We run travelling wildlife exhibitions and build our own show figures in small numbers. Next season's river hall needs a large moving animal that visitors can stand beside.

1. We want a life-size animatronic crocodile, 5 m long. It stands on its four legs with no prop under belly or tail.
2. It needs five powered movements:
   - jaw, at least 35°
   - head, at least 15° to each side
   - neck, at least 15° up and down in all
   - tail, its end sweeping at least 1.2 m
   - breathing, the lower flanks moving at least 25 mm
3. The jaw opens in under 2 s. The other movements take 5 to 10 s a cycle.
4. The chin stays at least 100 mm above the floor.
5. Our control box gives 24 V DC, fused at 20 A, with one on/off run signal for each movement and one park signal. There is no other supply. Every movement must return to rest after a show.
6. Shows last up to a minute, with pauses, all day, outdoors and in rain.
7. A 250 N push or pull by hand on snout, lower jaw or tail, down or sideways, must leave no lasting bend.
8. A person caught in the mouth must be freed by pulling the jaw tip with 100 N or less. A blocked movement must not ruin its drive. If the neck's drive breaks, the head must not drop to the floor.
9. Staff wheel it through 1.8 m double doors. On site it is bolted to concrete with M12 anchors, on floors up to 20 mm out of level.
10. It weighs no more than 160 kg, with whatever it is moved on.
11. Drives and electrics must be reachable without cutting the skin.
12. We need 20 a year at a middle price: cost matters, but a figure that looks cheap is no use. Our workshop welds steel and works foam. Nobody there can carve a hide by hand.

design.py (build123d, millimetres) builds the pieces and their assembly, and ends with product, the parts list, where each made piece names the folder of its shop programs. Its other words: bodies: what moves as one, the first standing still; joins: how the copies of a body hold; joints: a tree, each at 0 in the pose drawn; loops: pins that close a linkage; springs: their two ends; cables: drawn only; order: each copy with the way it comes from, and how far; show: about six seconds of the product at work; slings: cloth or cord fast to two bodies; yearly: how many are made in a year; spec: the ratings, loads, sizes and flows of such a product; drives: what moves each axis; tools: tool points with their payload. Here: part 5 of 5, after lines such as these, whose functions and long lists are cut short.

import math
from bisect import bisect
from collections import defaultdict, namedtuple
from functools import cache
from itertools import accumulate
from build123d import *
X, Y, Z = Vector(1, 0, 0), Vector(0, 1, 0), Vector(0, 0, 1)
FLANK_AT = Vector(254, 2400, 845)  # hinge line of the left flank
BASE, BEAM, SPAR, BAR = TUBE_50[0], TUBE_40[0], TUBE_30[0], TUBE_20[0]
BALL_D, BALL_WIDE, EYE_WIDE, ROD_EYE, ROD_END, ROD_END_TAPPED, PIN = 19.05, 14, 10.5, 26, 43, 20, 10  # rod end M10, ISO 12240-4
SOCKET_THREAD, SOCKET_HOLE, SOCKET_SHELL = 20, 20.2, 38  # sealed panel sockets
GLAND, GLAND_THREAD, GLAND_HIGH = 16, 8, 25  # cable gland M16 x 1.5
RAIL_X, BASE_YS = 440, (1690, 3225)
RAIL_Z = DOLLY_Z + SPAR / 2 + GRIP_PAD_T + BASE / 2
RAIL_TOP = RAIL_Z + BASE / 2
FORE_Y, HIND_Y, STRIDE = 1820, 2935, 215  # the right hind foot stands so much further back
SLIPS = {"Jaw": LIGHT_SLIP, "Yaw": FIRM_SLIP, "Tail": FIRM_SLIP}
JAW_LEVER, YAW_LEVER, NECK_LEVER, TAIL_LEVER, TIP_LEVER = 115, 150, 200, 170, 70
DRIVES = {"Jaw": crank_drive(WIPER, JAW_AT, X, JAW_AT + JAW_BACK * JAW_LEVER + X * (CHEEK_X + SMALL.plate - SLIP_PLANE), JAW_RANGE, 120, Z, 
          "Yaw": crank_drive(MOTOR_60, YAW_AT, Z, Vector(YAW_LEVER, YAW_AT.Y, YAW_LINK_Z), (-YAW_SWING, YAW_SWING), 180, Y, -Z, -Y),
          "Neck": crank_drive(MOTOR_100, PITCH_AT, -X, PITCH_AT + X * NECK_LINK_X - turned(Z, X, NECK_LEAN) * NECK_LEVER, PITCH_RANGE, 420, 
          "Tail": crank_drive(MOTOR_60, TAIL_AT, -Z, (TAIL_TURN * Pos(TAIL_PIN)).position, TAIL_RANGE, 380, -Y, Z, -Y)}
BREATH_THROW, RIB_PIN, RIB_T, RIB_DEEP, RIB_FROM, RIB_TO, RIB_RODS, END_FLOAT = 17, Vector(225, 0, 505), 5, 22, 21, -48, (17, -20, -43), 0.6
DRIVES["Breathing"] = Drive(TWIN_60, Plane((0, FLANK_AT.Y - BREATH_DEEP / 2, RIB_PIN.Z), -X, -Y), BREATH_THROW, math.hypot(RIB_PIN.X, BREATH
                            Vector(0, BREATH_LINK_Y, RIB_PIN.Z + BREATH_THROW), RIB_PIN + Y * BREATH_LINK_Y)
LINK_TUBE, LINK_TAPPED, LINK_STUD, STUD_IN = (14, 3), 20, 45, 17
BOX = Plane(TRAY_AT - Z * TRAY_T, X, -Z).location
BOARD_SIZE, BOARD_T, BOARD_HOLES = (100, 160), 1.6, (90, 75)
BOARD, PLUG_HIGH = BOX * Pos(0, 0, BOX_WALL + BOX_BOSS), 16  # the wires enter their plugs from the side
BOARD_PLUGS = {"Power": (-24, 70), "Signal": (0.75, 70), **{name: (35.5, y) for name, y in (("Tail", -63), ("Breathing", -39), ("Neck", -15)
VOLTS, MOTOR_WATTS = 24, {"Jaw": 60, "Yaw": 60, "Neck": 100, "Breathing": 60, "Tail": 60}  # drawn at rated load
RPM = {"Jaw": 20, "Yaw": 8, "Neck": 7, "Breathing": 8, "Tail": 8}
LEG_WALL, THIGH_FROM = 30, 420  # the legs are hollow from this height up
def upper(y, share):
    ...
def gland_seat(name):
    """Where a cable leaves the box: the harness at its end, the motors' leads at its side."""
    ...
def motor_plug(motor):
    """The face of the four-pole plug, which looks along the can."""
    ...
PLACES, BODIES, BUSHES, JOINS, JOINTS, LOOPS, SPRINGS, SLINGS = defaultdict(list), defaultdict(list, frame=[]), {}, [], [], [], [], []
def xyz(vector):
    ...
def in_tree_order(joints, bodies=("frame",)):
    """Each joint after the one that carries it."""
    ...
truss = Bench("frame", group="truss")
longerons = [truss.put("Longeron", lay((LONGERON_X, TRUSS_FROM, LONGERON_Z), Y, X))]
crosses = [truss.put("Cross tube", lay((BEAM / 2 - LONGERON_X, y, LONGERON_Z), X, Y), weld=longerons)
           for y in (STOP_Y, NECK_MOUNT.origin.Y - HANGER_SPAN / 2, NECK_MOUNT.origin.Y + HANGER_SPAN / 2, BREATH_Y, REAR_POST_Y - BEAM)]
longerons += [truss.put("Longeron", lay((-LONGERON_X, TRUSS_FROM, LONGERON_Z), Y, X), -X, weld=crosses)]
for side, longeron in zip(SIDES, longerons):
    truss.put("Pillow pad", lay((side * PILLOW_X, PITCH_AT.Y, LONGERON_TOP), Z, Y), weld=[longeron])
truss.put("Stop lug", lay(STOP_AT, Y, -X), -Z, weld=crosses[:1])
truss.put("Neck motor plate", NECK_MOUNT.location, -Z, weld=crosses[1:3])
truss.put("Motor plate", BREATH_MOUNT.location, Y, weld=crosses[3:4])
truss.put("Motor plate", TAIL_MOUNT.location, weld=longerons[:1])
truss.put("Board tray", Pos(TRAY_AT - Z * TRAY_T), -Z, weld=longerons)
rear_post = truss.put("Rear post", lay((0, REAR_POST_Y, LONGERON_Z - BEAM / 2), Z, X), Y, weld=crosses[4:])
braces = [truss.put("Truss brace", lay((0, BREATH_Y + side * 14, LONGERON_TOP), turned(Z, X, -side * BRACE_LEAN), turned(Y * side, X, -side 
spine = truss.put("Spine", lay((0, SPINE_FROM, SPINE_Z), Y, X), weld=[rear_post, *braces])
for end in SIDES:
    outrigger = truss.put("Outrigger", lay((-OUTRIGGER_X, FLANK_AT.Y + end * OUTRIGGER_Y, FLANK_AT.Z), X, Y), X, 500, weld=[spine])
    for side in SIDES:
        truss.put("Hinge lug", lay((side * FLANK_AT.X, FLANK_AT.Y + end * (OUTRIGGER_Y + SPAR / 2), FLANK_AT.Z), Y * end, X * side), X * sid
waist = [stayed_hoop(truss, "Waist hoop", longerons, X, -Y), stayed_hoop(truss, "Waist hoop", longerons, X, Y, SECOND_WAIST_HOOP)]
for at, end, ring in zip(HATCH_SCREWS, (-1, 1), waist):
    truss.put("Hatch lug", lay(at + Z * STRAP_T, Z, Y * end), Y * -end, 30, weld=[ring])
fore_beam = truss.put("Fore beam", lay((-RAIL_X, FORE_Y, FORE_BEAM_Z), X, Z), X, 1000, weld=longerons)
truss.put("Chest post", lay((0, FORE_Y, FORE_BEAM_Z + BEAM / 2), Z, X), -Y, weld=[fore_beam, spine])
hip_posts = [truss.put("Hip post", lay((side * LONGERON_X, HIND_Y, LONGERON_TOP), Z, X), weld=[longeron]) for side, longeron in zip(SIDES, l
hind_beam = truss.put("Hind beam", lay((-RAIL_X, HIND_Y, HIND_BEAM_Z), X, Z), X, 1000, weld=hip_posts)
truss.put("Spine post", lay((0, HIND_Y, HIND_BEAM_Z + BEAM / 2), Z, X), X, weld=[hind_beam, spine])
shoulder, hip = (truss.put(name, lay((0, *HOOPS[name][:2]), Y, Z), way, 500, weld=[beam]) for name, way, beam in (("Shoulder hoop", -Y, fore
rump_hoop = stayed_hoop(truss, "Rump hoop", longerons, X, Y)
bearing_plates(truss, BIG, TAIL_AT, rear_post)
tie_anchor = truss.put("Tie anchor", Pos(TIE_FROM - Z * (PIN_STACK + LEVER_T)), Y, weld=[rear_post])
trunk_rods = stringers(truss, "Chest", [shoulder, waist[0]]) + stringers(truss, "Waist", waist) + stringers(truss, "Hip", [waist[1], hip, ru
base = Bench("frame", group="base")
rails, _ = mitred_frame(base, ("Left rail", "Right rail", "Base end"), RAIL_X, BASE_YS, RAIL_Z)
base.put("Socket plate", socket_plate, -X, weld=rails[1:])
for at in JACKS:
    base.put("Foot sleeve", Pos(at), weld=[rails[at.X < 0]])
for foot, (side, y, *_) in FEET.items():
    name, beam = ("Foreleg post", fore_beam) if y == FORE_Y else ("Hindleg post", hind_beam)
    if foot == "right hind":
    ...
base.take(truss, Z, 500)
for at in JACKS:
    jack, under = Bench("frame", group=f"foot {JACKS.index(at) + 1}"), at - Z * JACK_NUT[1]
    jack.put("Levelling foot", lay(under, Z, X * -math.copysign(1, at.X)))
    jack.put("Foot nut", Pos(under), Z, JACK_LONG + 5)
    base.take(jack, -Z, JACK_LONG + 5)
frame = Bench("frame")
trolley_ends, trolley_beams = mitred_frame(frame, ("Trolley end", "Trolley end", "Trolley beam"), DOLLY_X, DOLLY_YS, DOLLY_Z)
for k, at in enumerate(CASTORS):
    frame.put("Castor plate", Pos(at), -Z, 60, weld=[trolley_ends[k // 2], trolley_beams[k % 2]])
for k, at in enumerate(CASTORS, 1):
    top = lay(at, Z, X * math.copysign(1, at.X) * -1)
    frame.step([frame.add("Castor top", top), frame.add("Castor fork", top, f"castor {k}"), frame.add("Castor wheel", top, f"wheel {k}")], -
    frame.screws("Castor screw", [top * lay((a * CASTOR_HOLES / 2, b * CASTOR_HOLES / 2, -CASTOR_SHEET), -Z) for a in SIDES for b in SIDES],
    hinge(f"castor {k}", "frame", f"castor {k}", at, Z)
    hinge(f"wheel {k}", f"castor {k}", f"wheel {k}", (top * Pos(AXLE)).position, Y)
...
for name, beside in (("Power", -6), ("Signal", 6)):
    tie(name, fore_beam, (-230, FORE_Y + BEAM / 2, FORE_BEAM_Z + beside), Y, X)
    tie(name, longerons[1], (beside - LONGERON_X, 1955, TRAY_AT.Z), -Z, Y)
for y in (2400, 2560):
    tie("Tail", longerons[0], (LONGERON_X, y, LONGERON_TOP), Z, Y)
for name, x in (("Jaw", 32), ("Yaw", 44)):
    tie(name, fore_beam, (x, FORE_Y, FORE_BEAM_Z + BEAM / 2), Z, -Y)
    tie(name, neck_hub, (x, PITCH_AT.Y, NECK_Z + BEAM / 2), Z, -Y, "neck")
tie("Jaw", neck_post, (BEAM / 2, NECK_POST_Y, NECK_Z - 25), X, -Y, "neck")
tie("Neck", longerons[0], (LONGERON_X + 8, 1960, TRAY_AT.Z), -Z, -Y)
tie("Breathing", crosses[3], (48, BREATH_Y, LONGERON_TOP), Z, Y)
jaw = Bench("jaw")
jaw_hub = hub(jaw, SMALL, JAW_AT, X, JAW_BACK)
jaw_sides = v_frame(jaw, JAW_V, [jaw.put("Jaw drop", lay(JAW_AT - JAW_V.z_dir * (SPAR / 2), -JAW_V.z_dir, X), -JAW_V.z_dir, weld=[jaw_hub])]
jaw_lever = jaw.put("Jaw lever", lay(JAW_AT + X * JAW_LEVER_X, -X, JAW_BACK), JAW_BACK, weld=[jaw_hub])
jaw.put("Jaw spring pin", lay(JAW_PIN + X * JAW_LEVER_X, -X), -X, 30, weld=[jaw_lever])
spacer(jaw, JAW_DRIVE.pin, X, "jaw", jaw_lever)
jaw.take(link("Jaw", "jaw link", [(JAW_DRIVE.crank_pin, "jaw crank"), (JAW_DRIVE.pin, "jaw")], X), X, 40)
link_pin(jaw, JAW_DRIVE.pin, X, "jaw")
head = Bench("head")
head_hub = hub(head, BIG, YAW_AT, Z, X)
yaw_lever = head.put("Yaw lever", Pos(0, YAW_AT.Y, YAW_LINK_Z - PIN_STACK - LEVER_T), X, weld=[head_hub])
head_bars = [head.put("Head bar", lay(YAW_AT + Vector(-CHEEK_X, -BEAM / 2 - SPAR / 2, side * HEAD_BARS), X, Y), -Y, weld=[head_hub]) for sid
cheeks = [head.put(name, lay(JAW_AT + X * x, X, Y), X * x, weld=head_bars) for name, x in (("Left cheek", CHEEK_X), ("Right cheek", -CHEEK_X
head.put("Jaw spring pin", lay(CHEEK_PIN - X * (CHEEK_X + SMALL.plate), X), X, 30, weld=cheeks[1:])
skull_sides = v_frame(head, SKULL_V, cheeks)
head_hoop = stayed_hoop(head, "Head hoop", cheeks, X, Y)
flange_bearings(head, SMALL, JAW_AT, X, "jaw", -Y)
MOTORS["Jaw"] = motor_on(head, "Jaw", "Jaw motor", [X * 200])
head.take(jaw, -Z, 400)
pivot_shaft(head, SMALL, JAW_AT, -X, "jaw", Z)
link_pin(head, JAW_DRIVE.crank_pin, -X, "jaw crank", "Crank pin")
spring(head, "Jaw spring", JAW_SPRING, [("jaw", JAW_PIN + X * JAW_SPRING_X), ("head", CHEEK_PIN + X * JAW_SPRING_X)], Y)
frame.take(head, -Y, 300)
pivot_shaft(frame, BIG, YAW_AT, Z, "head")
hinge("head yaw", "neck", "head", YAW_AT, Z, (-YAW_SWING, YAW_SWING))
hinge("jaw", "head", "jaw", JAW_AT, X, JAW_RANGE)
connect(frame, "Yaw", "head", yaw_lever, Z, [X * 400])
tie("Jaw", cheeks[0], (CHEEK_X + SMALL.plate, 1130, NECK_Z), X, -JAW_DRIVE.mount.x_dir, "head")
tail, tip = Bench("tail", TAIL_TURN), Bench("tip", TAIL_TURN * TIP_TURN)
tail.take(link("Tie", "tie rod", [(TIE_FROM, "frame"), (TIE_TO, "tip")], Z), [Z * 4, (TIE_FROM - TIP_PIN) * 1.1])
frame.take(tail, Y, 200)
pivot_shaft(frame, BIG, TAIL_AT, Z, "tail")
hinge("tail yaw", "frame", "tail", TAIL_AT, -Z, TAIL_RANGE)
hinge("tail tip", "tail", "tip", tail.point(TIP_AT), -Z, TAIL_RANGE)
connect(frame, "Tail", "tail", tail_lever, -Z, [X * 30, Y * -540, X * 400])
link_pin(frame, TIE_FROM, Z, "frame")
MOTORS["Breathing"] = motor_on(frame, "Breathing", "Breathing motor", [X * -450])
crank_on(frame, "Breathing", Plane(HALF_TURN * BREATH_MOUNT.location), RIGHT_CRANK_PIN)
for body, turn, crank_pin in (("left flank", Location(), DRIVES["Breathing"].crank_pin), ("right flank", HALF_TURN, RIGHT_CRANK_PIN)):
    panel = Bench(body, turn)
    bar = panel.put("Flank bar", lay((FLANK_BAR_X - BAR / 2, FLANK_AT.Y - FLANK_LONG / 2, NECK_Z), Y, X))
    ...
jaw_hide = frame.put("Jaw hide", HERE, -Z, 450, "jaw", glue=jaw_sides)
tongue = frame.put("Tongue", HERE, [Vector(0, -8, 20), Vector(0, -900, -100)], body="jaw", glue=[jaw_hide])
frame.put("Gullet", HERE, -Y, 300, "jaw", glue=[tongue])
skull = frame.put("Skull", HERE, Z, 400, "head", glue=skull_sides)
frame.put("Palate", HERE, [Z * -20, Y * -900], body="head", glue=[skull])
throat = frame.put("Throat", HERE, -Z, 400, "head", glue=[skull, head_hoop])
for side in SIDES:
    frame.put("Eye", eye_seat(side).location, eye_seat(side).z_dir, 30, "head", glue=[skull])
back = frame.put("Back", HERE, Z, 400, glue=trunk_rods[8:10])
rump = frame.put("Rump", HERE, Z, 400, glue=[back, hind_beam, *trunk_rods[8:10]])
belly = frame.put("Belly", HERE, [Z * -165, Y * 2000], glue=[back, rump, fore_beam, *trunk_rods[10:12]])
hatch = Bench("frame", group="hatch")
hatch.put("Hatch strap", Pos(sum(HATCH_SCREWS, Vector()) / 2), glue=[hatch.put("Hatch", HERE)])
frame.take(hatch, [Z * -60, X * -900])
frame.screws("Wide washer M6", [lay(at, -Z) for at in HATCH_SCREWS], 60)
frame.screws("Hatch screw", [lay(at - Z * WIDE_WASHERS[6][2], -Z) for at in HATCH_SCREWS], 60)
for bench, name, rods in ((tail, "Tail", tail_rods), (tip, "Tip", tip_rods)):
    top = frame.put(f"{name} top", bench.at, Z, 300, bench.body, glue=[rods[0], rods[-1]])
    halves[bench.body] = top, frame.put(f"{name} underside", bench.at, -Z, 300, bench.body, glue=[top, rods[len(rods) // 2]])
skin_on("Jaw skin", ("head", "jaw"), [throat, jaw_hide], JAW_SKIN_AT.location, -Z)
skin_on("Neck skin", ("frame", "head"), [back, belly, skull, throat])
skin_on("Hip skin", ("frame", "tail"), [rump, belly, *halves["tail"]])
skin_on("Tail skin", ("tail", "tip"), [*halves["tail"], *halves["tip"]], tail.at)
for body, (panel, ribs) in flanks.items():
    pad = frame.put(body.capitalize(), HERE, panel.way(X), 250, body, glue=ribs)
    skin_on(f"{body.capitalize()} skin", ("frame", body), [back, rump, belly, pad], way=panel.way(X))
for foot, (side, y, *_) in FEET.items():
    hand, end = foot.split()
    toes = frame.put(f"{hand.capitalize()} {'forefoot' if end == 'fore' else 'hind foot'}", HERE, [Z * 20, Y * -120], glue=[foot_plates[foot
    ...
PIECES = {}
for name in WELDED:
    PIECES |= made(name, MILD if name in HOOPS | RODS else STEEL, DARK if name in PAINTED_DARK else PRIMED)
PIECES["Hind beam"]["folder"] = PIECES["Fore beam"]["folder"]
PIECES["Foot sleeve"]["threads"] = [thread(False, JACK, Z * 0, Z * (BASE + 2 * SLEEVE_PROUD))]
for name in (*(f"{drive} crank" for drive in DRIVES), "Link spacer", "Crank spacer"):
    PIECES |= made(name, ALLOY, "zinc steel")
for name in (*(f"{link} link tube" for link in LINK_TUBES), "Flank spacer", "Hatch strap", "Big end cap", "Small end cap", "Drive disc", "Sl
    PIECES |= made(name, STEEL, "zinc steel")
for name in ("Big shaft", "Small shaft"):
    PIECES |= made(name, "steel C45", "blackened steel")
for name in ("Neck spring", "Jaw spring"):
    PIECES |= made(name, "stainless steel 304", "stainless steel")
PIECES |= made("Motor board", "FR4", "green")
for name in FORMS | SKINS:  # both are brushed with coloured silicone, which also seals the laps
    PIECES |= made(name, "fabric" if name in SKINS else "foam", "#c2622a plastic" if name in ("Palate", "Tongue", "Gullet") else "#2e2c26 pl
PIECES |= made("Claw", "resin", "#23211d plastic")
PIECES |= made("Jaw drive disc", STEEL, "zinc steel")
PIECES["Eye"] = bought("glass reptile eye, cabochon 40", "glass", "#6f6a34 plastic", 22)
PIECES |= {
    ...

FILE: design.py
    "Link stud": {"bought": f"ROD M{PIN}x{LINK_STUD}"}, "Link nut": {"bought": "ISO4035 M10"}}


def drive(joint, name, lever, newton_metres, peak):
    """What a motor gives at its joint in mid-stroke, where the crank's advantage is least; its worm locks itself, and a slip hub caps its peak."""
    ratio, peak = lever / DRIVES[name].throw, SLIPS[name].newton_metres if name in SLIPS else peak
    return {"joint": joint, "by": MOTORS[name], "rated": int(newton_metres * ratio), "peak": int(peak * ratio), "speed": round(6 * RPM[name] / ratio, 1)}


def swing(limits, name, seconds):
    """Where a joint stands when its crank has turned for so long; the crank's uneven stroke is taken as a sine just inside the range."""
    middle, half = sum(limits) / 2, 0.95 * (limits[1] - limits[0]) / 2
    return round(middle + half * math.sin(math.asin(-middle / half) + math.tau * RPM[name] * seconds / 60), 1)


MOTIONS = {"jaw": "Jaw", "head yaw": "Yaw", "neck pitch": "Neck", "left flank": "Breathing", "tail yaw": "Tail"}
RANGES, SHOW_STEP, HAND = {joint["name"]: joint.get("range") for joint in JOINTS}, 0.6, 250


def cable(name, *points):
    """points: place and direction, after the name of the body wherever that changes."""
    body, through = "frame", []
    for point in points:
        if isinstance(point, str):
            body = point
        else:
            through.append([body, xyz(point[0]), xyz(Vector(point[1]).normalized())])
    return {"d": CABLE_D[name], "finish": "black rubber", "through": through}


def through_gland(name, way):
    """A cable's points at its plug on the board and at the mouth of its gland; way: 1 outward, -1 inward."""
    seat = Plane(BOX * gland_seat(name).location)
    return [((BOARD * Pos(*BOARD_PLUGS[name], BOARD_T + PLUG_HIGH)).position, seat.z_dir * way), (seat.offset(GLAND_HIGH).origin, seat.z_dir * way)][::way]


def harness(name, socket, beside):
    """From a socket up the channel in the right foreleg, along the fore beam and under the longeron to the box."""
    start, x, y = (socket * Pos(0, 0, -SOCKET_SHELL)).position, -RAIL_X - BEAM - 1.3 * beside, FORE_Y + BEAM / 4
    beam, longeron = TIES[name]
    return cable(name, (start, -Y), ((x, y + 36, RAIL_Z), -Y), ((x, y, RAIL_TOP + 12), Z), ((x, y, THIGH_FROM + 50), Z), ((x + 10, beam[0].Y + 4, 590), (0.2, 0, 1)),
                 ((-400, beam[0].Y + 1, beam[0].Z), X), beam, ((-150, 1865 - 1.5 * beside, 632 + beside), (0.6, 0.5, -1)),
                 ((-112, 1902 - 2 * beside, 590), (1, 0.9, 0)), longeron, ((-50 + 2.5 * beside, 2008 - beside, 582), (1, 0.6, -0.2)), *through_gland(name, -1))


def lead(name, *points):
    """From the board to a motor's plug."""
    mount = DRIVES[name].mount
    return cable(name, *through_gland(name, 1), *points, (mount.from_local_coords(motor_plug(DRIVES[name].motor)), -mount.x_dir))


def past_neck(name):
    """From the fore beam in a slack bight to the neck's hub."""
    beam, hub = TIES[name][:2]
    return beam, ((beam[0].X, 1700, 664), -Y), "neck", hub


CABLES = [harness("Power", SOCKETS[0], -6), harness("Signal", SOCKETS[1], 6),
          lead("Jaw", ((126, 2090, 592), (0, -1, 0.6)), ((126, 2030, 634), (0, -1, 0.7)), ((60, 1900, 686), (-0.7, -1, 0)), *past_neck("Jaw"), ((36, 1420, 700), (0, -1, -0.5)),
               TIES["Jaw"][2], "head", ((95, 1170, 615), (0, -1, 0.3)), TIES["Jaw"][3]),
          lead("Yaw", ((136, 2105, 586), (0, -1, 0.6)), ((136, 2030, 634), (0, -1, 0.7)), ((72, 1895, 686), (-0.7, -1, 0)), *past_neck("Yaw"), ((56, 1460, 775), Z),
               ((85, 1420, 862), (0.5, -1, 0.3)), ((152, 1310, 869), -Y), ((152, 1280, 841), -Z)),
          lead("Neck", ((140, 2135, 562), -Y), ((130, 2036, 580), (-0.2, -1, 0.2)), *TIES["Neck"], ((122, 1870, 535), (0, -1, -1)), ((88, 1795, 481), -X)),
          lead("Breathing", ((128, 2212, 606), (0, 0.4, 1)), ((104, 2255, 660), (-1, 0.8, 0.2)), *TIES["Breathing"], ((20, 2415, 610), (-1, 0.2, -1)),
               ((-70, 2405, 570), (-1, 0, -0.2)), ((-102, 2400, 542), -Z)),
          lead("Tail", ((130, 2255, 592), (0, 1, 0.6)), ((118, 2335, 648), (-0.4, 1, 0.3)), *TIES["Tail"], ((140, 2680, 635), (0.3, 1, -0.4)))]

product = {
    "name": "Animatronic crocodile",
    "yearly": 20,
    "pieces": PIECES,
    "bodies": dict(BODIES),
    "joins": JOINS,
    "joints": in_tree_order(JOINTS),
    "loops": LOOPS,
    "springs": SPRINGS,
    "slings": SLINGS,
    # Each motor turns its crank one way only, and the linkage ends the range; the drive is listed on the joint that it swings
    # The breathing motor's torque is listed on the left flank, though both flanks share it
    "drives": [drive("neck pitch", "Neck", NECK_LEVER, 60, 120), drive("head yaw", "Yaw", YAW_LEVER, 30, 60), drive("jaw", "Jaw", JAW_LEVER, 12, 30),
               drive("tail yaw", "Tail", TAIL_LEVER, 30, 60), drive("left flank", "Breathing", FLANK_AT.Z - RIB_PIN.Z, 30, 60)],
    "tools": [{"on": "V nose-2", "at": xyz(upper(0, 1)), "payload_kg": 0}],
    # One rail: 24 V, 25 A, fused at 20 A in the control box, which stands apart with the sensor, timer, remote, speaker and stop button; the button's contactor cuts it.
    # It comes by the power socket and a 4 x 1.5 cable to J1 of the motor board. The box's five RUN commands and PARK come by the signal socket to J2; the box drops them all
    # at a stop or a power cut, and raises none until it is started again. The sockets' shells, on a spot left bare, bond the frame to the box's earth.
    # Tail motor 2.5 A: F1 3 A, Q1, J3. Breathing motor 2.5 A: F2 3 A, Q2, J4. Neck motor 4.2 A: F3 5 A, Q3, J5. Yaw motor 2.5 A: F4 3 A, Q4, J6. Jaw motor 2.5 A: F5 4 A, Q5, J7.
    # A stalled motor draws 156 to 168% of its fuse. Each has a four-core lead: plus, return, and the two of its parking contact, which only passes PARK on to the gate.
    # PARK lasts 10 s after a show of a minute at most, and the motors cool into the frame in the pause. The worms lock themselves: there are no brakes, encoders or fans.
    "cables": CABLES,
    "order": frame.steps,
    "show": [{"move": {joint: swing(RANGES[joint], name, SHOW_STEP * k) for joint, name in MOTIONS.items()}, "seconds": SHOW_STEP, "steady": True} for k in range(1, 11)],
    "spec": {"grams": 160000, "volts": VOLTS, "watts": sum(MOTOR_WATTS.values()),
             "loads": [{"on": copy, "newtons": HAND, "way": way} for copy in ("V nose-1", "V nose-2", "Tip spine-1") for way in ([0, 0, -1], [1, 0, 0])]},
}
